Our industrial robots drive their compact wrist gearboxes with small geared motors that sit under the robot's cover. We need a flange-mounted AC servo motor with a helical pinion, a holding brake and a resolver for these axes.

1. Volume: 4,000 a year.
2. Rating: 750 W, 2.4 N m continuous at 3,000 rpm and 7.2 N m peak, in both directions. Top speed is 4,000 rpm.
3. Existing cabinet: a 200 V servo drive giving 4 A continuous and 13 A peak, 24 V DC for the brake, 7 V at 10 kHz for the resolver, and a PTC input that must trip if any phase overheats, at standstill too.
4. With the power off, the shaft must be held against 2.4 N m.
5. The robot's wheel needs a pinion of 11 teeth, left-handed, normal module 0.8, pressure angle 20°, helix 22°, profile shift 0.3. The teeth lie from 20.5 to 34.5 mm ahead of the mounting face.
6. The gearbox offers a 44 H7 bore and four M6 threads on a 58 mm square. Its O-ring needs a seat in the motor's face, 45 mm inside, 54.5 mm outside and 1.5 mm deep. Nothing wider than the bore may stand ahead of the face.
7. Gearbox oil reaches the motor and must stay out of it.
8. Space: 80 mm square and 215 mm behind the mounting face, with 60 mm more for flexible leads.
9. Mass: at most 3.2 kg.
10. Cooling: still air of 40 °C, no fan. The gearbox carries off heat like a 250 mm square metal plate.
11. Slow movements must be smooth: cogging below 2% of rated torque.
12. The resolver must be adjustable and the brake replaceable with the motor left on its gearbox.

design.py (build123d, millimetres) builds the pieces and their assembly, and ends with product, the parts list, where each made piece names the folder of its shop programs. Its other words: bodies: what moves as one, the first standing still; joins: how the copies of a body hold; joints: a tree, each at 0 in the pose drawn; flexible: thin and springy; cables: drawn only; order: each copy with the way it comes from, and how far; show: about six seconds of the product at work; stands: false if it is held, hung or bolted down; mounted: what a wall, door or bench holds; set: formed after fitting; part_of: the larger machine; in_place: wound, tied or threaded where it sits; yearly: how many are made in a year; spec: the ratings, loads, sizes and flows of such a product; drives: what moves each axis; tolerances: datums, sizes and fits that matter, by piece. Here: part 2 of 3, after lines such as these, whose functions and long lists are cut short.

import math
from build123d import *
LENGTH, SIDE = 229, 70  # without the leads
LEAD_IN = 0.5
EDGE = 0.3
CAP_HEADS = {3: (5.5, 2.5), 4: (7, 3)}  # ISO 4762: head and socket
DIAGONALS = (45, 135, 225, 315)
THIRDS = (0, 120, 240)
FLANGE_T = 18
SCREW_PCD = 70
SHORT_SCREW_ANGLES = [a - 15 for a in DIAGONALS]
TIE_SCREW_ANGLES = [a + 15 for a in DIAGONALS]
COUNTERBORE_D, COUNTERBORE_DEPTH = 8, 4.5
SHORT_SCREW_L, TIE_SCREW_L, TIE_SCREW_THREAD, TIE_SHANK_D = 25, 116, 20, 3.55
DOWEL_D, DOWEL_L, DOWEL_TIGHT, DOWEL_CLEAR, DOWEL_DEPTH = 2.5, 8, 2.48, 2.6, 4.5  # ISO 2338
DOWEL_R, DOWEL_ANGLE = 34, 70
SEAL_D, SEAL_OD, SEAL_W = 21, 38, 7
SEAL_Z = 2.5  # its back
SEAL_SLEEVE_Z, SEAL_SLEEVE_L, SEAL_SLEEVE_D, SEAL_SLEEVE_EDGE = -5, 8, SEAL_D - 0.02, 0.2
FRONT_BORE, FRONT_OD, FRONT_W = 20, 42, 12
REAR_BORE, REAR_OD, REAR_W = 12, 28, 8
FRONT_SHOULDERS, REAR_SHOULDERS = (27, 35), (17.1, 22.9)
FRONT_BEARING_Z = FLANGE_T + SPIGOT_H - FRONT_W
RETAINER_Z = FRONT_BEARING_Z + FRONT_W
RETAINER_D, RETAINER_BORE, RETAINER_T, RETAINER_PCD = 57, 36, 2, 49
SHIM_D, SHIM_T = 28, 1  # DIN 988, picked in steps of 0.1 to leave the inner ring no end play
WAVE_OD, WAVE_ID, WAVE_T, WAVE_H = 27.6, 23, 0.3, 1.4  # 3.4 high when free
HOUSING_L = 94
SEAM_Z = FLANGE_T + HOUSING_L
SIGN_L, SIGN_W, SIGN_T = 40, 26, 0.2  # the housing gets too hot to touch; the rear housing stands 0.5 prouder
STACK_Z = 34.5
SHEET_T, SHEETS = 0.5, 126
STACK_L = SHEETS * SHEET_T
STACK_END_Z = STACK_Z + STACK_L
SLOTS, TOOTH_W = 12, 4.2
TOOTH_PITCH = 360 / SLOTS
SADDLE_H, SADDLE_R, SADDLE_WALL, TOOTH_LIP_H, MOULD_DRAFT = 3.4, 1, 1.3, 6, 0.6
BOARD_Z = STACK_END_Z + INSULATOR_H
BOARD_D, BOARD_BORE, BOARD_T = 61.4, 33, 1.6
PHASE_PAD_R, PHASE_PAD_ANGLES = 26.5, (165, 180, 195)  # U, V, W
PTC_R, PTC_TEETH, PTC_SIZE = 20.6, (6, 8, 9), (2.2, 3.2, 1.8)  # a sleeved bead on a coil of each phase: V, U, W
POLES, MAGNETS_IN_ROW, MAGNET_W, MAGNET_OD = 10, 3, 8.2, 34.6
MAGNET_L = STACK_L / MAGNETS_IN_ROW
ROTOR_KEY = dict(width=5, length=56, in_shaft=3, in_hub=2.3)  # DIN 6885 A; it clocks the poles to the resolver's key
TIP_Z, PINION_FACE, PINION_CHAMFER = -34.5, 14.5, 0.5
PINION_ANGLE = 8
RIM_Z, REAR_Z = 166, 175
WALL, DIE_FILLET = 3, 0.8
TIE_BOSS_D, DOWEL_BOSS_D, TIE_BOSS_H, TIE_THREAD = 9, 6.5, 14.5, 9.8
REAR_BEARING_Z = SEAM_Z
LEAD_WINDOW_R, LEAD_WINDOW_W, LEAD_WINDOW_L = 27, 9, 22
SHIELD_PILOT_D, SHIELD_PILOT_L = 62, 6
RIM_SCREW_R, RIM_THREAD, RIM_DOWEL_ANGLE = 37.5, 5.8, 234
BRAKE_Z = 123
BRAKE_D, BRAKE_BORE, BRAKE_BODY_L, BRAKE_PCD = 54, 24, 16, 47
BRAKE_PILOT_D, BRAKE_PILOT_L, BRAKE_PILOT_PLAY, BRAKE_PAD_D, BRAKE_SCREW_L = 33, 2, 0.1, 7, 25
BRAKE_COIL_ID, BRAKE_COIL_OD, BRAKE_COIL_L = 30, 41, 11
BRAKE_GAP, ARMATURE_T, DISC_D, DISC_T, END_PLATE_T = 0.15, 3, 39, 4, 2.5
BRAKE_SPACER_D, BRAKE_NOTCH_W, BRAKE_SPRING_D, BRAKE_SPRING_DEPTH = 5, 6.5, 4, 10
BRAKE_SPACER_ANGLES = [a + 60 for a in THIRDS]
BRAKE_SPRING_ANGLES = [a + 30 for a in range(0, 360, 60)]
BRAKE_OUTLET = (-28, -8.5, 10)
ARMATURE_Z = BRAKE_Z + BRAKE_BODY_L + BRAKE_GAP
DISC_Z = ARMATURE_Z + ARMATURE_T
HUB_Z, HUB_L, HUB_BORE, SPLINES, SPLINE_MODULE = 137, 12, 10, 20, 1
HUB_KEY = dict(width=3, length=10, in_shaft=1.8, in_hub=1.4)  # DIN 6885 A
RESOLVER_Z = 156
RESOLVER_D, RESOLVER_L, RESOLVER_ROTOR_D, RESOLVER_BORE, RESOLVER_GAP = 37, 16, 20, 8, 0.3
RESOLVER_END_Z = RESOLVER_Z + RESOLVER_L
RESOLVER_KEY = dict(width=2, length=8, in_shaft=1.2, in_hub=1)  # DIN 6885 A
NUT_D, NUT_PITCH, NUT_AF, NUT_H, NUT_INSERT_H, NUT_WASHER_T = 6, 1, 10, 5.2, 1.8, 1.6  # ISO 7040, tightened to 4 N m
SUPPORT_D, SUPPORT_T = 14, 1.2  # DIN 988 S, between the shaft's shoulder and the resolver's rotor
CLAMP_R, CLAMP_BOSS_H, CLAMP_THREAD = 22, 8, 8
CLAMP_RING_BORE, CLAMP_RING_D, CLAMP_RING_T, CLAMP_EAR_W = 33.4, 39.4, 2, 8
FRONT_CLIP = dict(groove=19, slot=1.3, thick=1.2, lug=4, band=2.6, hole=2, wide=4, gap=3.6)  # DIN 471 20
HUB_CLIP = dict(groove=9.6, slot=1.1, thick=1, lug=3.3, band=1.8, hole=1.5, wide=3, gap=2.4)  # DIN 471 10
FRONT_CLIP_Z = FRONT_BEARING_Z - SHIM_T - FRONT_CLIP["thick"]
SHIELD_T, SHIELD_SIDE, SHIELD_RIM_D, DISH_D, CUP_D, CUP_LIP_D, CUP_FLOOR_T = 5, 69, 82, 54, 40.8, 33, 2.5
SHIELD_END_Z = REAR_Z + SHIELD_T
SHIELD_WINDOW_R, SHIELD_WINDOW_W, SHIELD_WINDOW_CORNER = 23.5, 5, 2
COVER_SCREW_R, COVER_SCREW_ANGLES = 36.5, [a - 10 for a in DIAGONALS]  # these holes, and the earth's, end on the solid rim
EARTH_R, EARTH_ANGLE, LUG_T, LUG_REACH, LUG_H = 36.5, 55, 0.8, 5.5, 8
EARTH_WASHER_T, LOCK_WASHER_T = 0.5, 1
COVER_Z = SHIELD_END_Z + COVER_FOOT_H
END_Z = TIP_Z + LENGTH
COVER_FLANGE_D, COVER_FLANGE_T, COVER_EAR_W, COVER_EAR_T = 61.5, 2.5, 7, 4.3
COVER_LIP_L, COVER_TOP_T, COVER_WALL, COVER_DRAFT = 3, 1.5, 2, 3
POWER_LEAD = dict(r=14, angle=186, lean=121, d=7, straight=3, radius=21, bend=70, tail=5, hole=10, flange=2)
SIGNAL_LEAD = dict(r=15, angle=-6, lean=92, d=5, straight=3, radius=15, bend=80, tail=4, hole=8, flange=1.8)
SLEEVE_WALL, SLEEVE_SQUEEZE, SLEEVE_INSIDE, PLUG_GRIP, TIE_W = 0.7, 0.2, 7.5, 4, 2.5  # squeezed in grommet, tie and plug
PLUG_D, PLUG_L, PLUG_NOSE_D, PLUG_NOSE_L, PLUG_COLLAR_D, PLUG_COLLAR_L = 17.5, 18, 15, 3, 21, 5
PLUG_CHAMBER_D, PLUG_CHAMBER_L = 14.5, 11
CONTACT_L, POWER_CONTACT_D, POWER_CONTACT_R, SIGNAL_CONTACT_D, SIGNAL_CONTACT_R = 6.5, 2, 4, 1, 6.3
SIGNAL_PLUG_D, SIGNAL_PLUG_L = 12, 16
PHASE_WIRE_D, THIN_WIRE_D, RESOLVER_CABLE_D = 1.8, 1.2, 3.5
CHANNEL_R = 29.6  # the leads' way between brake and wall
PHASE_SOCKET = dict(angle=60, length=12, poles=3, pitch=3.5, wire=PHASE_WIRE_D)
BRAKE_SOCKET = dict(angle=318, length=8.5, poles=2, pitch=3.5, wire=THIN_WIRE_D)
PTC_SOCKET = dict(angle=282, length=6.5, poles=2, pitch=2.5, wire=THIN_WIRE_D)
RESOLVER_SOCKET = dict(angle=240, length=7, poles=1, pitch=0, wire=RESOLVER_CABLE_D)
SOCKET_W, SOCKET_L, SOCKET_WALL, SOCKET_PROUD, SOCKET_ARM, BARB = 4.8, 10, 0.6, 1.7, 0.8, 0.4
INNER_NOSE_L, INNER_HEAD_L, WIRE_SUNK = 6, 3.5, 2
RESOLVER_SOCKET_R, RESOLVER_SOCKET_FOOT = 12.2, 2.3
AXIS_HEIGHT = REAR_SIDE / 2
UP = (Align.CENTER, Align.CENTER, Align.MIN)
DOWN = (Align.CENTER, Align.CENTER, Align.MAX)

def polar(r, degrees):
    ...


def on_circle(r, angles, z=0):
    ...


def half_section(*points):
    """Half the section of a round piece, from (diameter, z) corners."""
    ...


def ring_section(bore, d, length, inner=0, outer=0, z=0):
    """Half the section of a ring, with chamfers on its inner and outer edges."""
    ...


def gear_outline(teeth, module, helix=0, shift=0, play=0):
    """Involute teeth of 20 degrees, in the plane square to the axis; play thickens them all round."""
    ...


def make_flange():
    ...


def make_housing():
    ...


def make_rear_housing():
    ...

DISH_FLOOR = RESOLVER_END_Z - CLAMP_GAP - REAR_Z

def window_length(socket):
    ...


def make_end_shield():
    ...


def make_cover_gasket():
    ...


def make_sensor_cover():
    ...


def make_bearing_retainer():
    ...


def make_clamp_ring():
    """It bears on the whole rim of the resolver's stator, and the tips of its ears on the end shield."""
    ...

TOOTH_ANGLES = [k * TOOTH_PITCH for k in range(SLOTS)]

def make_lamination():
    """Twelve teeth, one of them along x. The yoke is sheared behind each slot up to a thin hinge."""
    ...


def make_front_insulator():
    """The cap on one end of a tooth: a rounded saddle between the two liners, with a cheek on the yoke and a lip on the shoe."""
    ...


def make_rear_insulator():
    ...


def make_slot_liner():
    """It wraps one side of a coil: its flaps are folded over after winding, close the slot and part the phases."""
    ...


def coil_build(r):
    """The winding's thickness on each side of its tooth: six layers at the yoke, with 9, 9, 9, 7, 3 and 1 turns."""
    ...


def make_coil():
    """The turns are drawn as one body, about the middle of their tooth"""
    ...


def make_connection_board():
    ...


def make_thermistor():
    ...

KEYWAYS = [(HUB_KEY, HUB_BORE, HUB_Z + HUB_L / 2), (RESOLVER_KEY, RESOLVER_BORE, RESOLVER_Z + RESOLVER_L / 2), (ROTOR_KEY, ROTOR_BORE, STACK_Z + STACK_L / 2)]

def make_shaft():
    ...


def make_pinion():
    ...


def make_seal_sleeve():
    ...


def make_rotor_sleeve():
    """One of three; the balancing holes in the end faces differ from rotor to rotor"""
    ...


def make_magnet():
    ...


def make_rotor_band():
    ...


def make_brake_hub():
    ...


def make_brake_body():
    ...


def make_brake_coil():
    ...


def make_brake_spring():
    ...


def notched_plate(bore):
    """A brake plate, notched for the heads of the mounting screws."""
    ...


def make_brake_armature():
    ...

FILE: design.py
def make_brake_end_plate():
    with BuildPart() as plate:
        extrude(notched_plate(BRAKE_BORE + 4), END_PLATE_T)
        with BuildSketch(Plane.XY.offset(END_PLATE_T)):  # the sockets of its three countersunk screws
            with Locations(*on_circle(BRAKE_PCD / 2, BRAKE_SPACER_ANGLES)):
                RegularPolygon(1, 6, major_radius=False)
        extrude(amount=-1.5, mode=Mode.SUBTRACT)
    return plate.part


def make_brake_disc():
    with BuildPart() as friction:
        Cylinder(DISC_D / 2, DISC_T, align=UP)
        extrude(gear_outline(SPLINES, SPLINE_MODULE, play=0.1), DISC_T, mode=Mode.SUBTRACT)
    return friction.part


RESOLVER_STATOR_BORE = RESOLVER_ROTOR_D + 2 * RESOLVER_GAP


def make_resolver_stator():
    with BuildPart() as stator:
        revolve(ring_section(RESOLVER_STATOR_BORE, RESOLVER_D - 0.02, RESOLVER_L, outer=EDGE), Axis.Z)
        for z in (0, RESOLVER_L - 4):
            revolve(ring_section(RESOLVER_STATOR_BORE + 2, CUP_LIP_D, 4, z=z), Axis.Z, mode=Mode.SUBTRACT)
    return stator.part


def make_resolver_winding():
    with BuildPart() as winding:
        revolve(ring_section(RESOLVER_STATOR_BORE + 2.4, CUP_LIP_D - 0.4, 4, 0.8, 0.8), Axis.Z)
    return winding.part


def make_resolver_rotor():
    with BuildPart() as rotor:
        revolve(ring_section(RESOLVER_BORE, RESOLVER_ROTOR_D, RESOLVER_L, EDGE, LEAD_IN), Axis.Z)
        revolve(ring_section(RESOLVER_ROTOR_D - 5, RESOLVER_ROTOR_D, 2, z=RESOLVER_L / 2 + 1), Axis.Z, mode=Mode.SUBTRACT)  # between winding and rotary transformer
        Box(RESOLVER_BORE / 2 + RESOLVER_KEY["in_hub"], RESOLVER_KEY["width"], RESOLVER_L, align=(Align.MIN, Align.CENTER, Align.MIN), mode=Mode.SUBTRACT)
    return rotor.part


def make_lip_seal():
    case = [(SEAL_OD - 1, 0), (SEAL_OD, 0.7), (SEAL_OD, SEAL_W - 0.4), (SEAL_OD - 0.6, SEAL_W), (SEAL_OD - 4.4, SEAL_W), (SEAL_OD - 5, SEAL_W - 0.4), (SEAL_OD - 5, 2)]
    lip = [(4.2, 2), (3.5, 3), (4.2, 3.9), (4.2, 5.3), (5, 5.6), (5, 6.2), (4.2, 6.6), (3.2, 6.6), (0, 5), (2.9, 2), (3.1, 0)]
    with BuildPart() as seal:
        revolve(half_section(*case, *[(SEAL_D + over, z) for over, z in lip]), Axis.Z)
        with Locations((0, 0, 4.6)):
            Torus(SEAL_D / 2 + 2.4, 0.5)  # garter spring
    return seal.part


def inner_ring(bore, width, shoulders):
    with BuildPart() as ring:
        revolve(ring_section(bore, shoulders[0], width, inner=EDGE), Axis.Z)
        with Locations((0, 0, width / 2)):
            Torus(sum(shoulders) / 4, 0.28 * width + 0.03, mode=Mode.SUBTRACT)  # raceway
    return ring.part


def outer_ring(d, width, shoulders):
    with BuildPart() as ring:
        revolve(ring_section(shoulders[1], d, width, outer=EDGE), Axis.Z)
        revolve(ring_section(shoulders[0] + 0.2, shoulders[1], width - 0.6, z=0.3), Axis.Z)  # cage and seals
        with Locations((0, 0, width / 2)):
            Torus(sum(shoulders) / 4, 0.28 * width)  # the row of balls
    return ring.part


def make_front_bearing_inner():
    return inner_ring(FRONT_BORE, FRONT_W, FRONT_SHOULDERS)


def make_front_bearing_outer():
    return outer_ring(FRONT_OD, FRONT_W, FRONT_SHOULDERS)


def make_rear_bearing_inner():
    return inner_ring(REAR_BORE, REAR_W, REAR_SHOULDERS)


def make_rear_bearing_outer():
    return outer_ring(REAR_OD, REAR_W, REAR_SHOULDERS)


def make_wave_washer():
    wave = (WAVE_H - WAVE_T) / 2
    rims = [Edge.make_spline([(*polar(d / 2, a), wave + wave * math.cos(math.radians(3 * a))) for a in range(0, 360, 10)], periodic=True) for d in (WAVE_ID, WAVE_OD)]
    with BuildPart() as spring:
        extrude(Face.make_surface_from_curves(*rims), amount=WAVE_T, dir=(0, 0, 1))
    return spring.part


def circlip(groove, slot, thick, lug, band, hole, wide, gap):
    inner, across = groove / 2, (gap + wide) / 2
    with BuildPart() as ring:
        with BuildSketch() as flat:
            with Locations((0, 0.2 * band)):
                Circle(inner + 0.8 * band)
            with Locations((-across, -0.6 * inner), (across, -0.6 * inner)):
                Rectangle(wide, inner + lug, align=(Align.CENTER, Align.MAX))
            Circle(inner + lug, mode=Mode.INTERSECT)
            Circle(inner, mode=Mode.SUBTRACT)
            Rectangle(gap, inner + 2 * lug, align=(Align.CENTER, Align.MAX), mode=Mode.SUBTRACT)
            fillet(flat.vertices(), 0.15 * band)
            down = math.sqrt((inner + lug - hole) ** 2 - across**2)
            with Locations((-across, -down), (across, -down)):
                Circle(hole / 2, mode=Mode.SUBTRACT)
        extrude(amount=thick)
    return ring.part


def make_bearing_circlip():
    return circlip(**FRONT_CLIP)


def make_hub_circlip():
    return circlip(**HUB_CLIP)


def parallel_key(width, length, **_):
    with BuildPart() as key:
        with BuildSketch():
            SlotOverall(length, width)
        extrude(amount=width)
        chamfer(key.faces().filter_by(Plane.XY).edges(), 0.2)
    return key.part


def make_hub_key():
    return parallel_key(**HUB_KEY)


def make_rotor_key():
    return parallel_key(**ROTOR_KEY)


def make_resolver_key():
    return parallel_key(**RESOLVER_KEY)


def cap_screw(d, length):
    """ISO 4762."""
    head, socket = CAP_HEADS[d]
    with BuildPart() as screw:
        revolve(half_section((0, -length), (0.77 * d, -length), (d, 0.12 * d - length), (d, 0), (head, 0), (head, 0.9 * d), (0.9 * head, d), (0, d)), Axis.Z)
        with BuildSketch(Plane.XY.offset(d)):
            RegularPolygon(socket / 2, 6, major_radius=False)
        extrude(amount=-0.55 * d, mode=Mode.SUBTRACT)
    return screw.part


def make_housing_screw():
    return cap_screw(4, SHORT_SCREW_L)


def make_tie_screw():
    """An ISO 4762 head on a shank of the thread's pitch diameter, longer than any stock screw."""
    with BuildPart() as screw:
        add(cap_screw(4, TIE_SCREW_L))
        revolve(ring_section(TIE_SHANK_D, 5, TIE_SCREW_L - TIE_SCREW_THREAD, z=TIE_SCREW_THREAD - TIE_SCREW_L), Axis.Z, mode=Mode.SUBTRACT)
    return screw.part


def make_retainer_screw():
    """ISO 7380, M3 x 8: its low head keeps clear of the end turns."""
    with BuildPart() as screw:
        revolve(half_section((0, -8), (2.3, -8), (3, -7.64), (3, 0), (5.7, 0), (5.7, 0.25), (5.2, 0.66), (4.1, 1.25), (2.6, 1.65), (0, 1.65)), Axis.Z)
        with BuildSketch(Plane.XY.offset(1.65)):
            RegularPolygon(1, 6, major_radius=False)
        extrude(amount=-1.1, mode=Mode.SUBTRACT)
    return screw.part


def make_brake_screw():
    return cap_screw(3, BRAKE_SCREW_L)


def make_shield_screw():
    return cap_screw(3, 10)


def make_clamp_screw():
    return cap_screw(3, 8)


def make_earth_screw():
    return cap_screw(3, 6)


def washer(bore, d, thick):
    with BuildPart() as ring:
        revolve(ring_section(bore, d, thick), Axis.Z)
    return ring.part


def make_bearing_shim():
    return washer(FRONT_BORE + 0.06, SHIM_D, SHIM_T)


def make_support_washer():
    return washer(RESOLVER_BORE + 0.06, SUPPORT_D, SUPPORT_T)


def make_earth_washer():
    return washer(3.2, 7, EARTH_WASHER_T)


def make_earth_lock_washer():
    with BuildPart() as ring:
        add(washer(3.1, 5.6, LOCK_WASHER_T))
        with Locations(Location((2.8, 0, LOCK_WASHER_T / 2), (30, 0, 0))):  # the slanting split
            Box(2.8, 0.2, 4 * LOCK_WASHER_T, mode=Mode.SUBTRACT)
    return ring.part


def make_nut_washer():
    return washer(6.4, 12, NUT_WASHER_T)


def make_resolver_nut():
    with BuildPart() as nut:
        with BuildSketch():
            RegularPolygon(NUT_AF / 2, 6, major_radius=False)
        extrude(amount=NUT_H)
        revolve(ring_section(NUT_D, NUT_AF + 1.6, NUT_H, outer=0.7), Axis.Z, mode=Mode.INTERSECT)
        revolve(half_section((NUT_D, NUT_H), (NUT_AF - 0.6, NUT_H), (NUT_AF - 0.6, NUT_H + 1), (NUT_AF - 2, NUT_H + NUT_INSERT_H), (NUT_D, NUT_H + NUT_INSERT_H)), Axis.Z)  # the collar with its nylon ring
    return nut.part


def make_dowel():
    with BuildPart() as dowel:
        Cylinder(DOWEL_D / 2, DOWEL_L, align=UP)
        chamfer(dowel.edges().filter_by(GeomType.CIRCLE), DOWEL_D / 10)
    return dowel.part


def make_heat_sign():
    with BuildPart() as sign:
        with BuildSketch():
            RectangleRounded(SIGN_L, SIGN_W, 2)
        extrude(amount=SIGN_T)
    return sign.part


def make_earth_lug():
    with BuildPart() as lug:
        with BuildSketch():
            Circle(2.85)
            Rectangle(LUG_REACH + 1, 2.8, align=(Align.MIN, Align.CENTER))
            Circle(1.6, mode=Mode.SUBTRACT)
        extrude(amount=LUG_T)
        with Locations((LUG_REACH, 0)):
            Cylinder(1.65, LUG_H, align=UP)  # the crimp barrel
        with Locations((LUG_REACH, 0, LUG_H)):
            Hole(PHASE_WIRE_D / 2, LUG_H / 2)
    return lug.part


# Leads


def grommet(d, hole, flange, **_):
    with BuildPart() as ring:
        with Locations((0, 0, flange / 2), (0, 0, -COVER_TOP_T - flange / 2)):
            Cylinder(hole / 2 + 2, flange)
        fillet(ring.edges().filter_by(GeomType.CIRCLE), 0.4 * flange)
        Cylinder(hole / 2, COVER_TOP_T, align=DOWN)
        Hole(d / 2)
    return ring.part


def make_power_grommet():
    return grommet(**POWER_LEAD)


def make_signal_grommet():
    return grommet(**SIGNAL_LEAD)


def cable_tie(d, **_):
    with BuildPart() as tie:
        revolve(ring_section(d, d + 2, TIE_W), Axis.Z)
        with Locations((d / 2 + 0.3, 0, TIE_W)):
            Box(3.6, 4.5, 4.5, align=(Align.MIN, Align.CENTER, Align.MAX))
    return tie.part


def make_power_tie():
    return cable_tie(**POWER_LEAD)


def make_signal_tie():
    return cable_tie(**SIGNAL_LEAD)


def along(lead, turned, beyond=0):
    """A place on a sleeve's centre line, z running along it: so many degrees round its bend, and so far beyond."""
    return Pos(lead["radius"], 0, lead["straight"]) * Rot(0, turned, 0) * Pos(-lead["radius"], 0, beyond)


def sleeve(lead):
    with BuildPart() as tube:
        with BuildLine():
            start, middle, end = (along(lead, lead["bend"] * part).position for part in (0, 0.5, 1))
            Line((0, 0, -SLEEVE_INSIDE), start)
            ThreePointArc(start, middle, end)
            Line(end, along(lead, lead["bend"], lead["tail"]).position)
        with BuildSketch(Plane.XY.offset(-SLEEVE_INSIDE)):
            Circle(lead["d"] / 2 + SLEEVE_SQUEEZE)
            Circle(lead["d"] / 2 + SLEEVE_SQUEEZE - SLEEVE_WALL, mode=Mode.SUBTRACT)
        sweep()
    return tube.part


def make_power_sleeve():
    return sleeve(POWER_LEAD)


def make_signal_sleeve():
    return sleeve(SIGNAL_LEAD)


POWER_CONTACTS = on_circle(POWER_CONTACT_R, DIAGONALS, PLUG_GRIP + PLUG_CHAMBER_L)  # W, V, U and earth
SIGNAL_CONTACTS = on_circle(SIGNAL_CONTACT_R, range(0, 360, 90), PLUG_GRIP + PLUG_CHAMBER_L)  # brake and thermistor
EARTH_ENTRY = polar(5.5, DIAGONALS[-1])


def make_power_plug():
    with BuildPart() as plug:
        Cylinder(PLUG_D / 2, PLUG_L, align=UP)
        Cylinder(PLUG_NOSE_D / 2, PLUG_L + PLUG_NOSE_L, align=UP)
        chamfer(plug.edges().filter_by(GeomType.CIRCLE).group_by(Axis.Z)[-1], LEAD_IN)
        Cylinder(PLUG_COLLAR_D / 2, PLUG_COLLAR_L, align=UP)
        with Locations(*[Rot(0, 0, a) * Pos(PLUG_D / 2, 0) for a in (30, 90, 150)]):
            Box(3, 2.5, PLUG_L, align=UP)  # ribs that clock it in its shell
        with Locations(Rot(0, 0, 215) * Pos(PLUG_NOSE_D / 2, 0, PLUG_L - 3)):
            Box(3.5, 8, PLUG_NOSE_L + 3, align=UP)  # polarising key
        with Locations(Rot(0, 0, 250) * Pos(PLUG_D / 2, 0)):
            Box(7, 6, PLUG_L - 8, align=UP)  # the lug that latches it in its shell
        Hole(POWER_LEAD["d"] / 2, PLUG_GRIP)
        with Locations((0, 0, PLUG_GRIP)):
            Cylinder(PLUG_CHAMBER_D / 2, PLUG_CHAMBER_L, align=UP, mode=Mode.SUBTRACT)
        with Locations(EARTH_ENTRY):
            Hole(PHASE_WIRE_D / 2 + 0.3, PLUG_GRIP)
        for places, d in ((POWER_CONTACTS, POWER_CONTACT_D), (SIGNAL_CONTACTS, SIGNAL_CONTACT_D)):
            with Locations(*places):
                Cylinder(d / 2, PLUG_L, align=UP, mode=Mode.SUBTRACT)
    return plug.part


def contact(d):
    with BuildPart() as pin:
        Cylinder(d / 2, PLUG_L + PLUG_NOSE_L - PLUG_GRIP - PLUG_CHAMBER_L + CONTACT_L, align=UP)
        fillet(pin.edges().sort_by(Axis.Z)[-1], 0.4 * d)
    return pin.part


def make_power_contact():
    return contact(POWER_CONTACT_D)


def make_signal_contact():
    return contact(SIGNAL_CONTACT_D)


def make_signal_plug():
    with BuildPart() as plug:
        Cylinder(SIGNAL_PLUG_D / 2, SIGNAL_PLUG_L, align=UP)
        fillet(plug.edges().filter_by(GeomType.CIRCLE), 1.5)
        Hole(SIGNAL_LEAD["d"] / 2, PLUG_GRIP)
        with Locations((0, 0, SIGNAL_PLUG_L)):
            with PolarLocations(3, 6):
                Hole(0.6, CONTACT_L)  # excitation, sine and cosine
            Hole(0.6, CONTACT_L)  # screen
            with Locations((SIGNAL_PLUG_D / 2, 0)):
                Box(2, 2, CONTACT_L, align=DOWN, mode=Mode.SUBTRACT)  # keyway
    return plug.part


def wire_places(poles, pitch, **_):
    return [(0, (k - (poles - 1) / 2) * pitch) for k in range(poles)]


def socket_body(length, **_):
    """A keyed socket with its mouth on z = 0, and a window in one wall for the plug's latch."""
    with BuildPart() as body:
        Box(SOCKET_W, length, SOCKET_L, align=DOWN)
        with BuildSketch() as mouth:
            Rectangle(SOCKET_W - 2 * SOCKET_WALL, length - 2 * SOCKET_WALL)
            chamfer(mouth.vertices().group_by(Axis.X)[0], SOCKET_WALL + EDGE)
        extrude(amount=-INNER_NOSE_L, mode=Mode.SUBTRACT)
        with Locations((SOCKET_W / 2, 0, -SOCKET_ARM)):
            Box(2 * SOCKET_WALL, 2.2, 2, align=DOWN, mode=Mode.SUBTRACT)
    return body.part


def shield_socket(socket):
    """It comes through its window from the front, up to a stop, and two arms latch behind the shield's floor."""
    side, end, root = socket["length"] / 2, window_length(socket) / 2 - 0.1, SOCKET_ARM - SOCKET_L
    catch = 0.05 - SOCKET_PROUD
    with BuildPart() as housing:
        add(socket_body(**socket))
        with Locations((SOCKET_W / 2, 0, -SOCKET_PROUD - DISH_FLOOR - SHIELD_PILOT_L)):
            Box(1.5, socket["length"], 1.2, align=(Align.MIN, Align.CENTER, Align.MAX))
        with BuildSketch(Plane.YZ):
            Polygon((side, -SOCKET_L), (end, -SOCKET_L), (end, catch), (end + 0.1 + BARB, catch), (end - EDGE, 0), (end - SOCKET_ARM, 0), (end - SOCKET_ARM, root), (side, root), align=None)
            mirror(about=Plane.YZ)
        extrude(amount=1, both=True)
        with Locations(*[(x, y, -SOCKET_L) for x, y in wire_places(**socket)]):
            Cylinder(socket["wire"] / 2, WIRE_SUNK, align=UP, mode=Mode.SUBTRACT)
    return housing.part


def inner_plug(socket):
    wall = SOCKET_WALL + 0.05
    with BuildPart() as plug:
        with BuildSketch() as nose:
            Rectangle(SOCKET_W - 2 * wall, socket["length"] - 2 * wall)
            chamfer(nose.vertices().group_by(Axis.X)[0], SOCKET_WALL + EDGE)
        extrude(amount=0.1 - INNER_NOSE_L)
        chamfer(plug.edges().group_by(Axis.Z)[0], EDGE)
        Box(SOCKET_W, socket["length"], INNER_HEAD_L, align=UP)
        with BuildSketch(Plane.XZ):  # the latch
            Polygon((SOCKET_W / 2 - wall, -SOCKET_ARM - 1.8), (SOCKET_W / 2 - SOCKET_WALL + BARB, -SOCKET_ARM - 0.05), (SOCKET_W / 2 - wall, -SOCKET_ARM - 0.05), align=None)
        extrude(amount=1, both=True)
        with Locations(*[(x, y, INNER_HEAD_L) for x, y in wire_places(**socket)]):
            Hole(socket["wire"] / 2, WIRE_SUNK)
    return plug.part


def make_phase_socket():
    return shield_socket(PHASE_SOCKET)


def make_phase_plug():
    return inner_plug(PHASE_SOCKET)


def make_brake_socket():
    return shield_socket(BRAKE_SOCKET)


def make_brake_plug():
    return inner_plug(BRAKE_SOCKET)


def make_thermistor_socket():
    return shield_socket(PTC_SOCKET)


def make_thermistor_plug():
    return inner_plug(PTC_SOCKET)


def make_resolver_socket():
    """It lies on its side on a foot; the stator is turned by it for phasing."""
    with BuildPart() as socket:
        add(socket_body(**RESOLVER_SOCKET))
        with Locations((-SOCKET_W / 2, -1, -SOCKET_L / 2)):
            Box(RESOLVER_SOCKET_FOOT, 3, 6, align=(Align.MAX, Align.CENTER, Align.CENTER))
    return socket.part


def make_resolver_plug():
    return inner_plug(RESOLVER_SOCKET)


# Places

MOTOR = Plane((0, 0, AXIS_HEIGHT), x_dir=(-1, 0, 0), z_dir=(0, 1, 0)).location
FLIP = Rot(180, 0, 0)


def at(z, r=0, angle=0):
    return MOTOR * Rot(0, 0, angle) * Pos(r, 0, z)


def outlet(lead):
    return MOTOR * Pos(*polar(lead["r"], lead["angle"]), END_Z) * Rot(0, 0, lead["lean"])


def plug_place(lead):
    return outlet(lead) * along(lead, lead["bend"], lead["tail"] - PLUG_GRIP)


def tie_place(lead):
    return at(END_Z - COVER_TOP_T - lead["flange"] - TIE_W, lead["r"], lead["angle"]) * Rot(0, 0, 120)


def key_place(key, seat, z):
    return at(z, seat / 2 - key["in_shaft"]) * Rot(0, 90, 0)


def socket_place(socket):
    return at(REAR_Z + DISH_FLOOR + SOCKET_PROUD, SHIELD_WINDOW_R, socket["angle"])


def bead_place(tooth):
    slope = math.degrees(math.atan(coil_build(PTC_R + 1) - coil_build(PTC_R)))
    return at(STACK_END_Z + SADDLE_H + coil_build(PTC_R), PTC_R, tooth * TOOTH_PITCH) * Rot(0, -slope, 0)


RESOLVER_SOCKET_PLACE = at(RESOLVER_END_Z + RESOLVER_SOCKET_FOOT + SOCKET_W / 2, RESOLVER_SOCKET_R, RESOLVER_SOCKET["angle"]) * Plane((0, -SOCKET_L / 2, 0), x_dir=(0, 0, 1), z_dir=(0, -1, 0)).location
LUG_PLACE = MOTOR * Pos(*polar(EARTH_R, EARTH_ANGLE), SHIELD_END_Z) * Rot(0, 0, 175)

if __name__ == "__main__":
    lamination, liner, coil, magnet = make_lamination(), make_slot_liner(), make_coil(), make_magnet()
    front_insulator, rear_insulator, thermistor, rotor_sleeve = make_front_insulator(), make_rear_insulator(), make_thermistor(), make_rotor_sleeve()
    housing_screw, tie_screw, brake_screw, shield_screw, clamp_screw = make_housing_screw(), make_tie_screw(), make_brake_screw(), make_shield_screw(), make_clamp_screw()
    dowel, retainer_screw, brake_spring, resolver_winding = make_dowel(), make_retainer_screw(), make_brake_spring(), make_resolver_winding()
    power_contact, signal_contact = make_power_contact(), make_signal_contact()
    assembly = Compound(children=[
        at(0) * make_flange(),  # Flange-1
        at(FLANGE_T) * make_housing(),  # Housing-1
        at(FLANGE_T + HOUSING_L / 2, SIDE / 2, 90) * Rot(0, 90, 0) * make_heat_sign(),  # Heat sign-1
        at(SEAM_Z) * make_rear_housing(),  # Rear housing-1
        at(REAR_Z) * make_end_shield(),  # End shield-1
        at(SHIELD_END_Z) * make_cover_gasket(),  # Cover gasket-1
        at(COVER_Z) * make_sensor_cover(),  # Sensor cover-1
        at(RETAINER_Z) * make_bearing_retainer(),  # Bearing retainer-1
        *[at(STACK_Z + k * SHEET_T) * lamination for k in range(SHEETS)],  # Lamination
        *[at(STACK_Z + STACK_L / 2, 0, a) * side * liner for a in TOOTH_ANGLES for side in (Pos(), FLIP)],  # Slot liner
        *[at(STACK_Z, 0, a) * FLIP * front_insulator for a in TOOTH_ANGLES],  # Front insulator
        *[at(STACK_END_Z, 0, a) * rear_insulator for a in TOOTH_ANGLES],  # Rear insulator
        *[at(STACK_Z + STACK_L / 2, 0, a) * coil for a in TOOTH_ANGLES],  # Coil
        *[bead_place(tooth) * thermistor for tooth in PTC_TEETH],  # Thermistor
        at(BOARD_Z) * make_connection_board(),  # Connection board-1
        at(0) * make_shaft(),  # Shaft-1
        at(TIP_Z, 0, PINION_ANGLE) * make_pinion(),  # Pinion-1
        at(SEAL_SLEEVE_Z) * make_seal_sleeve(),  # Seal sleeve-1
        key_place(*KEYWAYS[2]) * make_rotor_key(),  # Rotor key-1
        *[at(STACK_Z + row * MAGNET_L) * rotor_sleeve for row in range(MAGNETS_IN_ROW)],  # Rotor sleeve
        *[at(STACK_Z + row * MAGNET_L, 0, k * 360 / POLES) * magnet for row in range(MAGNETS_IN_ROW) for k in range(POLES)],  # Magnet
        at(STACK_Z) * make_rotor_band(),  # Rotor band-1
        at(SEAL_Z) * FLIP * make_lip_seal(),  # Lip seal-1
        at(FRONT_BEARING_Z) * make_front_bearing_inner(),  # Front bearing inner-1
        at(FRONT_BEARING_Z) * make_front_bearing_outer(),  # Front bearing outer-1
        at(FRONT_BEARING_Z - SHIM_T) * make_bearing_shim(),  # Bearing shim-1
        at(FRONT_CLIP_Z) * make_bearing_circlip(),  # Bearing circlip-1
        at(REAR_BEARING_Z) * make_rear_bearing_inner(),  # Rear bearing inner-1
        at(REAR_BEARING_Z) * make_rear_bearing_outer(),  # Rear bearing outer-1
        at(REAR_BEARING_Z + REAR_W) * make_wave_washer(),  # Wave washer-1
        at(BRAKE_Z) * make_brake_body(),  # Brake body-1
        at(BRAKE_Z + BRAKE_BODY_L - BRAKE_COIL_L) * make_brake_coil(),  # Brake coil-1
        *[at(BRAKE_Z + BRAKE_BODY_L - BRAKE_SPRING_DEPTH, BRAKE_PCD / 2, a) * brake_spring for a in BRAKE_SPRING_ANGLES],  # Brake spring
        at(ARMATURE_Z) * make_brake_armature(),  # Brake armature-1
        at(DISC_Z) * make_brake_disc(),  # Brake disc-1
        at(DISC_Z + DISC_T) * make_brake_end_plate(),  # Brake end plate-1
        at(HUB_Z) * make_brake_hub(),  # Brake hub-1
        key_place(*KEYWAYS[0]) * make_hub_key(),  # Hub key-1
        at(HUB_Z + HUB_L) * make_hub_circlip(),  # Hub circlip-1
        at(RESOLVER_Z) * make_resolver_stator(),  # Resolver stator-1
        *[at(z) * resolver_winding for z in (RESOLVER_Z, RESOLVER_END_Z - 4)],  # Resolver winding
        RESOLVER_SOCKET_PLACE * make_resolver_socket(),  # Resolver socket-1
        at(RESOLVER_Z - SUPPORT_T) * make_support_washer(),  # Support washer-1
        at(RESOLVER_Z) * make_resolver_rotor(),  # Resolver rotor-1
        key_place(*KEYWAYS[1]) * make_resolver_key(),  # Resolver key-1
        at(RESOLVER_END_Z) * make_nut_washer(),  # Nut washer-1
        at(RESOLVER_END_Z + NUT_WASHER_T) * make_resolver_nut(),  # Resolver nut-1
        *[at(COUNTERBORE_DEPTH, SCREW_PCD / 2, a) * FLIP * housing_screw for a in SHORT_SCREW_ANGLES],  # Housing screw

        *[at(COUNTERBORE_DEPTH, SCREW_PCD / 2, a) * FLIP * tie_screw for a in TIE_SCREW_ANGLES],  # Tie screw
        *[at(RETAINER_Z + RETAINER_T, RETAINER_PCD / 2, a) * retainer_screw for a in DIAGONALS],  # Retainer screw
        *[at(BRAKE_Z + BRAKE_BODY_L, BRAKE_PCD / 2, a) * brake_screw for a in THIRDS],  # Brake screw
        *[at(SHIELD_END_Z, RIM_SCREW_R, a) * shield_screw for a in DIAGONALS],  # Shield screw
        at(RESOLVER_END_Z) * make_clamp_ring(),  # Clamp ring-1
        *[at(RESOLVER_END_Z + CLAMP_RING_T, CLAMP_R, a) * clamp_screw for a in THIRDS],  # Clamp screw
        *[at(COVER_Z + COVER_EAR_T, COVER_SCREW_R, a) * shield_screw for a in COVER_SCREW_ANGLES],  # Cover screw
        *[at(z - DOWEL_L / 2, r, a) * dowel for z, r, a in ((FLANGE_T, DOWEL_R, DOWEL_ANGLE), (SEAM_Z, DOWEL_R, DOWEL_ANGLE), (REAR_Z, RIM_SCREW_R, RIM_DOWEL_ANGLE))],  # Dowel
        LUG_PLACE * make_earth_lug(),  # Earth lug-1
        LUG_PLACE * Pos(0, 0, LUG_T) * make_earth_washer(),  # Earth washer-1
        LUG_PLACE * Pos(0, 0, LUG_T + EARTH_WASHER_T) * make_earth_lock_washer(),  # Earth lock washer-1
        LUG_PLACE * Pos(0, 0, LUG_T + EARTH_WASHER_T + LOCK_WASHER_T) * make_earth_screw(),  # Earth screw-1
        socket_place(PHASE_SOCKET) * make_phase_socket(),  # Phase socket-1
        socket_place(PHASE_SOCKET) * make_phase_plug(),  # Phase plug-1
        socket_place(BRAKE_SOCKET) * make_brake_socket(),  # Brake socket-1
        socket_place(BRAKE_SOCKET) * make_brake_plug(),  # Brake plug-1
        socket_place(PTC_SOCKET) * make_thermistor_socket(),  # Thermistor socket-1
        socket_place(PTC_SOCKET) * make_thermistor_plug(),  # Thermistor plug-1
        RESOLVER_SOCKET_PLACE * make_resolver_plug(),  # Resolver plug-1
        outlet(POWER_LEAD) * make_power_grommet(),  # Power grommet-1
        outlet(POWER_LEAD) * make_power_sleeve(),  # Power sleeve-1
        tie_place(POWER_LEAD) * make_power_tie(),  # Power tie-1
        plug_place(POWER_LEAD) * make_power_plug(),  # Power plug-1
        *[plug_place(POWER_LEAD) * Pos(*p) * power_contact for p in POWER_CONTACTS],  # Power contact
        *[plug_place(POWER_LEAD) * Pos(*p) * signal_contact for p in SIGNAL_CONTACTS],  # Signal contact
        outlet(SIGNAL_LEAD) * make_signal_grommet(),  # Signal grommet-1
        outlet(SIGNAL_LEAD) * make_signal_sleeve(),  # Signal sleeve-1
        tie_place(SIGNAL_LEAD) * make_signal_tie(),  # Signal tie-1
        plug_place(SIGNAL_LEAD) * make_signal_plug(),  # Signal plug-1
    ])


def copies(name, count):
    return [f"{name}-{k}" for k in range(1, count + 1)]


def point(place, x=0, y=0, z=0):
    return [round(v, 3) for v in (place * Pos(x, y, z)).position]


def way(place, x=0, y=0, z=1):
    return [round(v, 4) for v in ((place * Pos(x, y, z)).position - place.position).normalized()]


def via(place, x=0, y=0, z=0, heading=(0, 0, 1)):
    return ["frame", point(place, x, y, z), way(place, *heading)]


def through_sleeve(lead, x=0, y=0):
    stations = [along(lead, 0, -SLEEVE_INSIDE - lead["straight"]), *[along(lead, lead["bend"] * k / 3) for k in range(4)], along(lead, lead["bend"], lead["tail"])]
    return [via(outlet(lead) * station, x, y) for station in stations]


def round_axis(r, angle, z, turn):
    """A point on a wire that runs round the shaft, toward rising angles (1) or falling ones (-1)."""
    return via(at(z, r, angle), heading=(0, turn, 0))


def inner_wire(socket, pole, finish, start, channel, lane):
    """From its terminal, along the channel beside the brake and, with slack for lifting the end shield, round to its socket."""
    turn = 1 if socket["angle"] > 180 else -1
    x, y = wire_places(**socket)[pole]
    beside_brake = [via(MOTOR, -math.sqrt(CHANNEL_R**2 - channel**2), channel, z) for z in (BRAKE_Z - 1, DISC_Z + DISC_T + END_PLATE_T) if z > start[-1][1][1] + 2]
    first, last = 180 - math.degrees(channel / CHANNEL_R) + turn * 22, socket["angle"] + math.degrees(y / SHIELD_WINDOW_R) - turn * 20
    loop = [round_axis(lane[0], first + (last - first) * k / 2, lane[1], turn) for k in range(3)]
    return {"d": socket["wire"], "finish": finish, "through": [*start, *beside_brake, *loop, *[via(socket_place(socket), x, y, z - SOCKET_L) for z in (0, WIRE_SUNK)]]}


def harness_wire(socket, pole, finish, lane, in_sleeve, pin):
    """From its plug, round the inside of the cover in a loop that lets the cover be lifted, and through the sleeve to its contact."""
    turn = -1 if socket["angle"] > 180 else 1
    x, y = wire_places(**socket)[pole]
    first, last = socket["angle"] + math.degrees(y / SHIELD_WINDOW_R) + turn * 22, POWER_LEAD["angle"] - turn * 42
    loop = [round_axis(r, a, lane[1], turn) for r, a in ((lane[0] + 3, first), (lane[0] + 1.5, (first + last) / 2), (lane[0], last))]
    in_plug = [via(socket_place(socket), x, y, INNER_HEAD_L - z) for z in (WIRE_SUNK, 0)]
    return {"d": socket["wire"], "finish": finish, "through": [*in_plug, *loop, *through_sleeve(POWER_LEAD, *polar(*in_sleeve)), via(plug_place(POWER_LEAD), *pin)]}


def phase_start(k):
    return [via(MOTOR, *polar(PHASE_PAD_R, PHASE_PAD_ANGLES[k]), BOARD_Z + BOARD_T)]


def at_bead(tooth, side, turn=1):
    return via(bead_place(tooth), 0, side * PTC_SIZE[1] / 2, PTC_SIZE[2] / 2, (0, turn, 0))


def thermistor_start(tooth, side, up_at, window):
    """From an end bead of the chain, through the board's bore, and over the board to the rear housing's window."""
    through_bore = via(at(BOARD_Z + BOARD_T / 2, BOARD_BORE / 2 - 1.5, up_at))
    over_board = via(at(BOARD_Z + BOARD_T + 2.5, BOARD_BORE / 2 + 2.5, (up_at + 195) / 2), heading=(1, (195 - up_at) / 20, 0))
    return [at_bead(tooth, side, side), through_bore, over_board, via(MOTOR, -LEAD_WINDOW_R, window, SEAM_Z + WALL)]


def bead_link(first, second):
    between = [round_axis(PTC_R - 0.5, k * TOOTH_PITCH, BOARD_Z - 1, 1) for k in range(first + 1, second)]
    return {"d": THIN_WIRE_D, "finish": "blue plastic", "through": [at_bead(first, 1), *between, at_bead(second, -1)]}


def brake_start(side):
    return [via(MOTOR, BRAKE_OUTLET[0] - 1, BRAKE_OUTLET[1] + side * 0.8, BRAKE_Z + BRAKE_OUTLET[2])]


FRONT, REAR = [0, -1, 0], [0, 1, 0]
BRAKE = "spring-applied holding brake 2.4 N m, 24 V DC 8 W, 54 x 26, splined disc, built-in type"
RESOLVER = "frameless resolver size 15, single speed, 7 V 10 kHz, 37 x 16, bore 8, with 8-pole socket"
POWER_PLUG = "round connector insert M23, 4 + 4 crimp contacts, 630 V 20 A"
BLACK_SCREW = {"finish": "blackened steel"}
INNER_CONNECTOR = {"material": "pa66", "finish": "natural white nylon"}
LAMINATIONS, LINERS, COILS, MAGNETS = copies("Lamination", SHEETS), copies("Slot liner", 2 * SLOTS), copies("Coil", SLOTS), copies("Magnet", POLES * MAGNETS_IN_ROW)
SLEEVES, BEADS = copies("Rotor sleeve", MAGNETS_IN_ROW), copies("Thermistor", len(PTC_TEETH))
CIRCUITS = ("Phase", "Brake", "Thermistor")

product = {
    "name": "Robot servo motor with pinion",
    "yearly": 4000,
    "part_of": "industrial robot",
    "stands": False,
    "mounted": ["Flange-1"],
    "pieces": {
        "Flange": {"folder": "flange", "material": "aluminium A356", "finish": "bright aluminium"},
        "Housing": {"folder": "housing", "material": "aluminium 6061-T6", "finish": "satin anodised aluminium"},
        "Rear housing": {"folder": "rear_housing", "material": "aluminium A380", "finish": "cast aluminium",
                         "threads": [{"male": False, "d": 4, "pitch": 0.7, "from": [x, y, 0], "to": [x, y, TIE_THREAD]} for x, y, _ in on_circle(SCREW_PCD / 2, TIE_SCREW_ANGLES)]},
        "End shield": {"folder": "end_shield", "material": "aluminium A380", "finish": "cast aluminium"},
        "Sensor cover": {"folder": "sensor_cover", "material": "aluminium A380", "finish": "cast aluminium"},
        "Cover gasket": {"folder": "cover_gasket", "material": "rubber NBR", "finish": "black rubber"},
        "Bearing retainer": {"folder": "bearing_retainer", "material": "spring steel", "finish": "blackened steel"},
        "Lamination": {"folder": "lamination", "material": "electrical steel M400-50A", "finish": "steel"},
        "Slot liner": {"folder": "slot_liner", "material": "PET", "finish": "white plastic", "flexible": True},  # class F laminate, polyester film between two fleeces
        "Front insulator": {"folder": "front_insulator", "material": "PPS-GF40", "finish": "black plastic"},
        "Rear insulator": {"folder": "rear_insulator", "material": "PPS-GF40", "finish": "black plastic", "set": True},
        "Connection board": {"folder": "connection_board", "material": "FR4", "finish": "green plastic"},
        "Shaft": {"folder": "shaft", "material": "alloy steel 42CrMo4", "finish": "bright steel"},
        "Pinion": {"folder": "pinion", "material": "case-hardening steel 16MnCr5", "finish": "steel"},
        "Seal sleeve": {"folder": "seal_sleeve", "material": "bearing steel 100Cr6", "finish": "copper"},
        "Rotor sleeve": {"folder": "rotor_sleeve", "material": "sintered steel", "finish": "steel"},  # a soft-magnetic iron powder
        "Clamp ring": {"folder": "clamp_ring", "material": "spring steel", "finish": "blackened steel"},
        "Brake hub": {"folder": "brake_hub", "material": "steel C45", "finish": "steel"},
        "Tie screw": {"folder": "tie_screw", "material": "bolt steel 23MnB4", **BLACK_SCREW, "threads": [{"male": True, "d": 4, "pitch": 0.7, "from": [0, 0, TIE_SCREW_THREAD - TIE_SCREW_L], "to": [0, 0, -TIE_SCREW_L]}]},
        "Coil": {"bought": "enamelled copper wire 0.75, grade 2, class F, 38 turns wound on the stator's tooth", "material": "copper", "finish": "copper", "grams": 24},
        "Thermistor": {"bought": "PTC thermistor 140 C, one bead of a triplet DIN 44082, bead and leads double-insulated for 4 kV", "material": "ceramic", "finish": "blue plastic", "grams": 0.05},
        "Magnet": {"bought": "neodymium loaf magnet N42SH, 8.2 x 3 x 21, crown R17.3, rotor pole", "material": "neodymium", "finish": "nickel", "grams": 3.6},  # bonded unmagnetised; the banded rotor is magnetised
        "Rotor band": {"bought": "aramid roving in epoxy, wound as a band", "material": "aramid fibre", "finish": "#c9a640 plastic", "grams": 1.8, "flexible": True},  # limp while it is wound, hard once it has cured
        "Lip seal": {"bought": "rotary shaft seal 21 x 38 x 7, type A, fkm", "material": "rubber FKM", "finish": "black rubber", "grams": 12},
        "Front bearing inner": {"bought": "BEARING 6004"},
        "Front bearing outer": {"bought": "BEARING 6004"},
        "Rear bearing inner": {"bought": "BEARING 6001"},
        "Rear bearing outer": {"bought": "BEARING 6001"},
        "Wave washer": {"bought": "wave spring washer for bearing 6001, 27.6 x 23 x 0.3, 40 N", "material": "spring steel", "finish": "bright steel", "grams": 0.431, "flexible": True},
        "Bearing shim": {"bought": "shim ring 20 x 28 x 1, steel, DIN 988", "material": "steel strip, cold rolled", "finish": "steel", "grams": 2.37},
        "Bearing circlip": {"bought": "shaft circlip DIN 471 20 x 1.2, groove 19 x 1.3", "material": "spring steel", "finish": "blackened spring steel", "grams": 1.308},
        "Hub circlip": {"bought": "shaft circlip DIN 471 10 x 1, groove 9.6 x 1.1", "material": "spring steel", "finish": "blackened spring steel", "grams": 0.427},
        "Hub key": {"bought": "parallel key DIN6885 A 3 x 3 x 10, steel C45", "material": "steel C45", "finish": "bright steel", "grams": 0.66},
        "Rotor key": {"bought": "parallel key DIN6885 A 5 x 5 x 56, steel C45", "material": "steel C45", "finish": "bright steel", "grams": 10.7},
        "Resolver key": {"bought": "parallel key DIN6885 A 2 x 2 x 8, steel C45", "material": "steel C45", "finish": "bright steel", "grams": 0.24},
        "Brake body": {"bought": BRAKE, "material": "mild steel S235", "finish": "zinc steel", "grams": 157},
        "Brake coil": {"bought": BRAKE, "material": "copper, potted", "finish": "copper", "grams": 34},
        "Brake spring": {"bought": BRAKE, "material": "spring steel", "finish": "bright steel", "grams": 0.3},
        "Brake armature": {"bought": BRAKE, "material": "mild steel S235", "finish": "nitrided grey steel", "grams": 36},
        "Brake end plate": {"bought": BRAKE, "material": "mild steel S235", "finish": "zinc steel", "grams": 29},
        "Brake disc": {"bought": BRAKE, "material": "friction lining", "finish": "dark grey plastic", "grams": 7},
        "Resolver stator": {"bought": RESOLVER, "material": "laminated silicon steel", "finish": "steel", "grams": 38},
        "Resolver winding": {"bought": RESOLVER, "material": "copper, potted", "finish": "copper", "grams": 4},
        "Resolver rotor": {"bought": RESOLVER, "material": "laminated silicon steel", "finish": "steel", "grams": 22},
        "Resolver socket": {"bought": RESOLVER, **INNER_CONNECTOR, "grams": 0.4},
        "Support washer": {"bought": "support washer DIN 988 S 8 x 14 x 1.2, hardened", "material": "spring steel", "finish": "steel", "grams": 0.97},
        "Resolver nut": {"bought": "ISO7040 M6"},
        "Nut washer": {"bought": "ISO7089 M6"},
        "Housing screw": {"bought": f"ISO4762 M4x{SHORT_SCREW_L}", **BLACK_SCREW},
        "Retainer screw": {"bought": "ISO7380 M3x8", **BLACK_SCREW},
        "Brake screw": {"bought": f"ISO4762 M3x{BRAKE_SCREW_L}", **BLACK_SCREW},
        "Shield screw": {"bought": "ISO4762 M3x10", **BLACK_SCREW},
        "Clamp screw": {"bought": "ISO4762 M3x8", **BLACK_SCREW},
        "Cover screw": {"bought": "ISO4762 M3x10", **BLACK_SCREW},
        "Dowel": {"bought": f"ISO2338 {DOWEL_D}x{DOWEL_L}"},
        "Earth screw": {"bought": "ISO4762 M3x6"},
        "Earth washer": {"bought": "ISO7089 M3"},
        "Earth lock washer": {"bought": "spring lock washer M3, DIN 7980, square section, 3.1 x 5.6 x 1", "material": "zinc steel", "finish": "zinc steel", "grams": 0.102},
        "Earth lug": {"bought": "crimp ring terminal M3, angled 90 degrees, bare, 0.5-1.5 mm2", "material": "copper, tinned", "finish": "tin", "grams": 0.5},
        "Heat sign": {"bought": "self-adhesive polyester label 40 x 26, hot-surface warning sign and cooling time, for 150 C", "material": "PET", "finish": "yellow plastic", "grams": 0.3},
        "Phase socket": {"bought": "keyed crimp socket with panel latches, 3 poles at 3.5 mm, 400 V 14 A, 125 C", **INNER_CONNECTOR, "grams": 0.9},
        "Phase plug": {"bought": "keyed crimp plug with latch, 3 poles at 3.5 mm, 400 V 14 A, 125 C", **INNER_CONNECTOR, "grams": 0.8},
        "Brake socket": {"bought": "keyed crimp socket with panel latches, 2 poles at 3.5 mm, 400 V 14 A, 125 C", **INNER_CONNECTOR, "grams": 0.7},
        "Brake plug": {"bought": "keyed crimp plug with latch, 2 poles at 3.5 mm, 400 V 14 A, 125 C", **INNER_CONNECTOR, "grams": 0.6},
        "Thermistor socket": {"bought": "keyed crimp socket with panel latches, 2 poles at 2.5 mm, 250 V 3 A, 125 C", **INNER_CONNECTOR, "grams": 0.5},
        "Thermistor plug": {"bought": "keyed crimp plug with latch, 2 poles at 2.5 mm, 250 V 3 A, 125 C", **INNER_CONNECTOR, "grams": 0.4},
        "Resolver plug": {"bought": "keyed crimp plug with latch, 2 x 4 poles at 1.25 mm, 50 V 1 A, 125 C", **INNER_CONNECTOR, "grams": 0.4},
        "Power grommet": {"bought": "silicone grommet for a 10 mm hole, 10 x 7, 1.5 mm panel", "material": "silicone", "finish": "black rubber", "grams": 0.68, "flexible": True},
        "Signal grommet": {"bought": "silicone grommet for an 8 mm hole, 8 x 5, 1.5 mm panel", "material": "silicone", "finish": "black rubber", "grams": 0.5, "flexible": True},
        "Power sleeve": {"bought": "silicone glass sleeving 6 x 0.7", "material": "silicone", "finish": "black rubber", "grams": 0.8},
        "Signal sleeve": {"bought": "silicone glass sleeving 4 x 0.7", "material": "silicone", "finish": "white rubber", "grams": 0.4},
        "Power tie": {"bought": "cable tie 2.5 x 100, nylon, 80 N, heat-stabilised", "material": "pa66", "finish": "natural white nylon", "grams": 0.3, "flexible": True},
        "Signal tie": {"bought": "cable tie 2.5 x 100, nylon, 80 N, heat-stabilised", "material": "pa66", "finish": "natural white nylon", "grams": 0.3, "flexible": True},
        "Power plug": {"bought": POWER_PLUG, "material": "PBT-GF30 V0", "finish": "black plastic", "grams": 6},
        "Power contact": {"bought": POWER_PLUG, "material": "brass", "finish": "gold", "grams": 0.4},
        "Signal contact": {"bought": POWER_PLUG, "material": "brass", "finish": "gold", "grams": 0.1},
        "Signal plug": {"bought": "round connector insert, 7 crimp sockets, 60 V 3 A", "material": "PBT-GF30 V0", "finish": "white plastic", "grams": 3},
    },
    "bodies": {
        "frame": ["Flange-1"],
        "rotor": ["Shaft-1", "Pinion-1", "Seal sleeve-1", "Rotor key-1", *SLEEVES, *MAGNETS, "Rotor band-1", "Front bearing inner-1", "Rear bearing inner-1", "Bearing shim-1", "Bearing circlip-1",
                  "Brake hub-1", "Brake disc-1", "Hub key-1", "Hub circlip-1", "Support washer-1", "Resolver rotor-1", "Resolver key-1", "Nut washer-1", "Resolver nut-1"],
    },
    "joints": [{"name": "shaft", "type": "hinge", "on": "frame", "moves": "rotor", "at": point(MOTOR, z=FRONT_BEARING_Z + FRONT_W / 2), "axis": FRONT}],
    # Warm, 4 A give 2.4 N m at the pinion and 13 A give 7.2. A phase has 0.94 ohm cold; at 750 W on a 250 mm plate in air of 40 C the winding stays near 125 C
    "drives": [{"joint": "shaft", "by": ["Coil-1", "Magnet-1"], "rated": 2.4, "peak": 7.2, "speed": 24000, "brake": True}],
    # Thread locker on all screws but the earth's, sealant on the frame's three joints and the winding's varnish dip are not listed
    "joins": [
        *[[a, b, "glue"] for a, b in zip(LAMINATIONS, LAMINATIONS[1:])],  # the sheets' bonding varnish, baked in the stack
        *[[sheet, "Housing-1", "press"] for sheet in LAMINATIONS],  # the housing is shrunk on
        *[[coil, "Connection board-1", "solder"] for coil in COILS],
        *[[insulator, "Connection board-1", "stake"] for insulator in copies("Rear insulator", SLOTS)],
        *[[bead, COILS[tooth], "glue"] for bead, tooth in zip(BEADS, PTC_TEETH)],
        *[[sleeve, "Shaft-1", "glue"] for sleeve in SLEEVES],  # the key carries the torque
        *[[magnet, SLEEVES[k // POLES], "glue"] for k, magnet in enumerate(MAGNETS)],
        *[["Rotor band-1", magnet, "glue"] for magnet in MAGNETS],
        *[[piece, "Shaft-1", "press"] for piece in ("Pinion-1", "Seal sleeve-1", "Rotor key-1", "Front bearing inner-1", "Rear bearing inner-1", "Hub key-1", "Resolver key-1")],
        ["Bearing circlip-1", "Shaft-1", "snap"],
        ["Hub circlip-1", "Shaft-1", "snap"],
        ["Lip seal-1", "Flange-1", "press"],  # drawn as fitted; its rubber jacket is sold 0.2 larger
        ["Dowel-1", "Housing-1", "press"],
        ["Dowel-2", "Housing-1", "press"],
        ["Dowel-3", "Rear housing-1", "press"],
        ["Heat sign-1", "Housing-1", "glue"],
        ["Clamp ring-1", "Resolver stator-1", "clamp"],  # its three screws bend the ears 0.2 down onto the end shield
        *[[f"{circuit} socket-1", "End shield-1", "snap"] for circuit in CIRCUITS],
        *[[f"{circuit} plug-1", f"{circuit} socket-1", "snap"] for circuit in (*CIRCUITS, "Resolver")],
        *[join for lead in ("Power", "Signal") for join in (
            [f"{lead} grommet-1", "Sensor cover-1", "snap"],
            [f"{lead} tie-1", f"{lead} sleeve-1", "tie"],  # drawn round, but pulled until the sleeve grips its wires, and the sleeve's end plugged with silicone
            [f"{lead} sleeve-1", f"{lead} grommet-1", "press"],
            [f"{lead} plug-1", f"{lead} sleeve-1", "press"],  # the plug hangs on its crimped wires as well
        )],
    ],
    # Supply, all from the robot's cabinet, which holds the fuses, and whose stop circuit cuts both the phases and the brake:
    #   phases U, V, W: 200 V from the servo drive, 4 A rated, 13 A peak; power contacts 1 to 3, 0.75 mm2 wires by the phase plug to the connection board
    #   earth: power contact 4, green 0.75 mm2 wire to its own lug on the end shield
    #   brake: 24 V DC, 0.33 A from the drive's brake output; contacts 7 and 8, double-insulated 0.25 mm2 wires by the brake plug
    #   thermistors, three in series: 2.5 V from the drive's PTC input; contacts 5 and 6, double-insulated 0.25 mm2 wires by the thermistor plug
    #   resolver: 7 V, 10 kHz, 50 mA from the measuring board, sine and cosine back; three screened pairs from the signal plug to the resolver plug
    "cables": [
        inner_wire(PHASE_SOCKET, 2, "red plastic", phase_start(0), 4, (23.3, 155)),
        inner_wire(PHASE_SOCKET, 1, "white plastic", phase_start(1), 0, (25.3, 156)),
        inner_wire(PHASE_SOCKET, 0, "black plastic", phase_start(2), -3.5, (27.3, 157)),
        inner_wire(PTC_SOCKET, 0, "blue plastic", thermistor_start(PTC_TEETH[-1], 1, 270, -8.7), -13.3, (23.5, 155)),
        inner_wire(PTC_SOCKET, 1, "blue plastic", thermistor_start(PTC_TEETH[0], -1, 165, -7.4), -11.8, (25, 155)),
        inner_wire(BRAKE_SOCKET, 0, "yellow plastic", brake_start(-1), BRAKE_OUTLET[1] - 0.8, (26.5, 156)),
        inner_wire(BRAKE_SOCKET, 1, "yellow plastic", brake_start(1), BRAKE_OUTLET[1] + 0.8, (28, 156)),
        *[bead_link(a, b) for a, b in zip(PTC_TEETH, PTC_TEETH[1:])],
        harness_wire(PHASE_SOCKET, 2, "red plastic", (18.6, 181.5), (2.1, 270), POWER_CONTACTS[2]),
        harness_wire(PHASE_SOCKET, 1, "white plastic", (16.6, 181.8), (0.3, 25), POWER_CONTACTS[1]),
        harness_wire(PHASE_SOCKET, 0, "black plastic", (14.6, 182.1), (2.1, 95), POWER_CONTACTS[0]),
        harness_wire(PTC_SOCKET, 0, "blue plastic", (18.6, 181.5), (2.4, 320), SIGNAL_CONTACTS[3]),
        harness_wire(PTC_SOCKET, 1, "blue plastic", (17.2, 181.8), (2.4, 0), SIGNAL_CONTACTS[0]),
        harness_wire(BRAKE_SOCKET, 0, "yellow plastic", (15.8, 182.1), (1.7, 205), SIGNAL_CONTACTS[2]),
        harness_wire(BRAKE_SOCKET, 1, "yellow plastic", (14.4, 182.4), (2.4, 160), SIGNAL_CONTACTS[1]),
        {"d": PHASE_WIRE_D, "finish": "#3f9a72 plastic", "through": [
            via(LUG_PLACE, LUG_REACH, 0, LUG_H / 2), via(LUG_PLACE, LUG_REACH, 0, LUG_H + 2), via(MOTOR, 10, 30.5, END_Z + 12, (-0.2, -0.4, 1)), via(MOTOR, 4, 14, END_Z + 17, (-0.6, -1, -0.1)),
            via(plug_place(POWER_LEAD), *EARTH_ENTRY, -4), via(plug_place(POWER_LEAD), *EARTH_ENTRY, PLUG_GRIP), via(plug_place(POWER_LEAD), *POWER_CONTACTS[3])]},
        {"d": RESOLVER_CABLE_D, "finish": "grey plastic", "through": [
            via(RESOLVER_SOCKET_PLACE, z=INNER_HEAD_L - WIRE_SUNK), via(RESOLVER_SOCKET_PLACE, z=INNER_HEAD_L),
            *[round_axis(SIGNAL_LEAD["r"], a, RESOLVER_END_Z + 4.5, -1) for a in (150, 100, 45)], *through_sleeve(SIGNAL_LEAD)]},
    ],
    # The stator's two sockets are passed through the rear housing's window as it goes on; cover, sleeves, wires and plugs are made up on the bench as one harness
    "order": [
        {"group": "stator", "steps": [
            {"put": LAMINATIONS[:1]},
            *[{"put": [sheet], "from": REAR, "travel": 2} for sheet in LAMINATIONS[1:]],
            {"put": LINERS[::2], "from": REAR, "travel": 70},
            {"put": LINERS[1::2], "from": REAR, "travel": 70},
            {"put": copies("Front insulator", SLOTS), "from": FRONT, "travel": 6},
            {"put": copies("Rear insulator", SLOTS), "from": REAR, "travel": 6},
            {"put": COILS, "in_place": "wound"},  # one hinge is cut and the stack opened out flat; the flaps are then folded over, and it is rolled shut
            {"put": BEADS, "from": REAR, "travel": 8},
            {"put": ["Connection board-1"], "from": REAR, "travel": 8},
        ]},
        {"group": "stator in housing", "steps": [
            {"put": ["Housing-1"]},
            {"put": ["@stator"], "from": REAR, "travel": 90},
            {"put": ["Dowel-1"], "from": FRONT, "travel": 6},
            {"put": ["Dowel-2"], "from": REAR, "travel": 6},
        ]},
        *[{"group": f"pole ring {row + 1}", "steps": [  # on a flat plate, which sets the magnets flush
            {"put": [sleeve]},
            {"put": MAGNETS[row * POLES:(row + 1) * POLES], "from": REAR, "travel": 24},
        ]} for row, sleeve in enumerate(SLEEVES)],
        {"group": "rotor", "steps": [
            {"put": ["Shaft-1"]},
            {"put": ["Pinion-1"], "from": FRONT, "travel": 22},
            {"put": ["Rotor key-1"], "from": [-1, 0, 0], "travel": 8},
            *[{"put": [f"@pole ring {row + 1}"], "from": REAR, "travel": 152} for row in range(MAGNETS_IN_ROW)],
            {"put": ["Rotor band-1"], "in_place": "wound"},
            {"put": ["Front bearing inner-1", "Front bearing outer-1"], "from": FRONT, "travel": 60},
            {"put": ["Bearing shim-1"], "from": FRONT, "travel": 48},
            {"put": ["Bearing circlip-1"], "from": FRONT, "travel": 48},
            {"put": ["Seal sleeve-1"], "from": FRONT, "travel": 42},
            {"put": ["Rear bearing inner-1", "Rear bearing outer-1"], "from": REAR, "travel": 74},
        ]},
        {"group": "rear housing", "steps": [
            {"put": ["Rear housing-1"]},
            {"put": ["Wave washer-1"], "from": FRONT, "travel": 16},  # centred by the bearing's seat, and stuck there with grease
            {"put": ["Dowel-3"], "from": REAR, "travel": 6},
        ]},
        {"group": "end shield", "steps": [
            {"put": ["End shield-1"]},
            {"put": [f"{circuit} socket-1" for circuit in CIRCUITS], "from": FRONT, "travel": 22},
        ]},
        {"group": "cover", "steps": [
            {"put": ["Sensor cover-1"]},
            {"put": ["Power grommet-1", "Signal grommet-1"], "from": REAR, "travel": 6},
            {"put": ["Power sleeve-1", "Signal sleeve-1"], "from": REAR, "travel": 12},
            {"put": ["Power plug-1", *copies("Power contact", 4), *copies("Signal contact", 4)], "from": way(plug_place(POWER_LEAD)), "travel": 8},
            {"put": ["Signal plug-1"], "from": way(plug_place(SIGNAL_LEAD)), "travel": 8},
            {"put": ["Power tie-1", "Signal tie-1"], "in_place": "tied"},
        ]},
        {"put": ["Flange-1"]},
        {"put": ["@rotor"], "from": REAR, "travel": 60},
        {"put": ["Bearing retainer-1"], "from": REAR, "travel": 165},
        {"put": copies("Retainer screw", 4), "from": REAR, "travel": 10},
        {"put": ["@stator in housing"], "from": REAR, "travel": 170},
        {"put": copies("Housing screw", 4), "from": FRONT, "travel": 32},
        {"put": ["@rear housing"], "from": REAR, "travel": 78},
        {"put": copies("Tie screw", 4), "from": FRONT, "travel": 128},
        {"put": ["Hub key-1"], "path": [[-3, 0, 0], [0, 45, 0]]},
        {"put": ["Brake hub-1"], "from": REAR, "travel": 48},
        {"put": ["Hub circlip-1"], "from": REAR, "travel": 36},
        {"put": ["Brake body-1", "Brake coil-1", *copies("Brake spring", 6), "Brake armature-1", "Brake disc-1", "Brake end plate-1"], "from": REAR, "travel": 60},
        {"put": copies("Brake screw", 3), "from": REAR, "travel": 62},
        {"put": ["Support washer-1"], "from": REAR, "travel": 30},
        {"put": ["Resolver key-1"], "path": [[-3, 0, 0], [0, 25, 0]]},
        {"put": ["@end shield"], "from": REAR, "travel": 32},
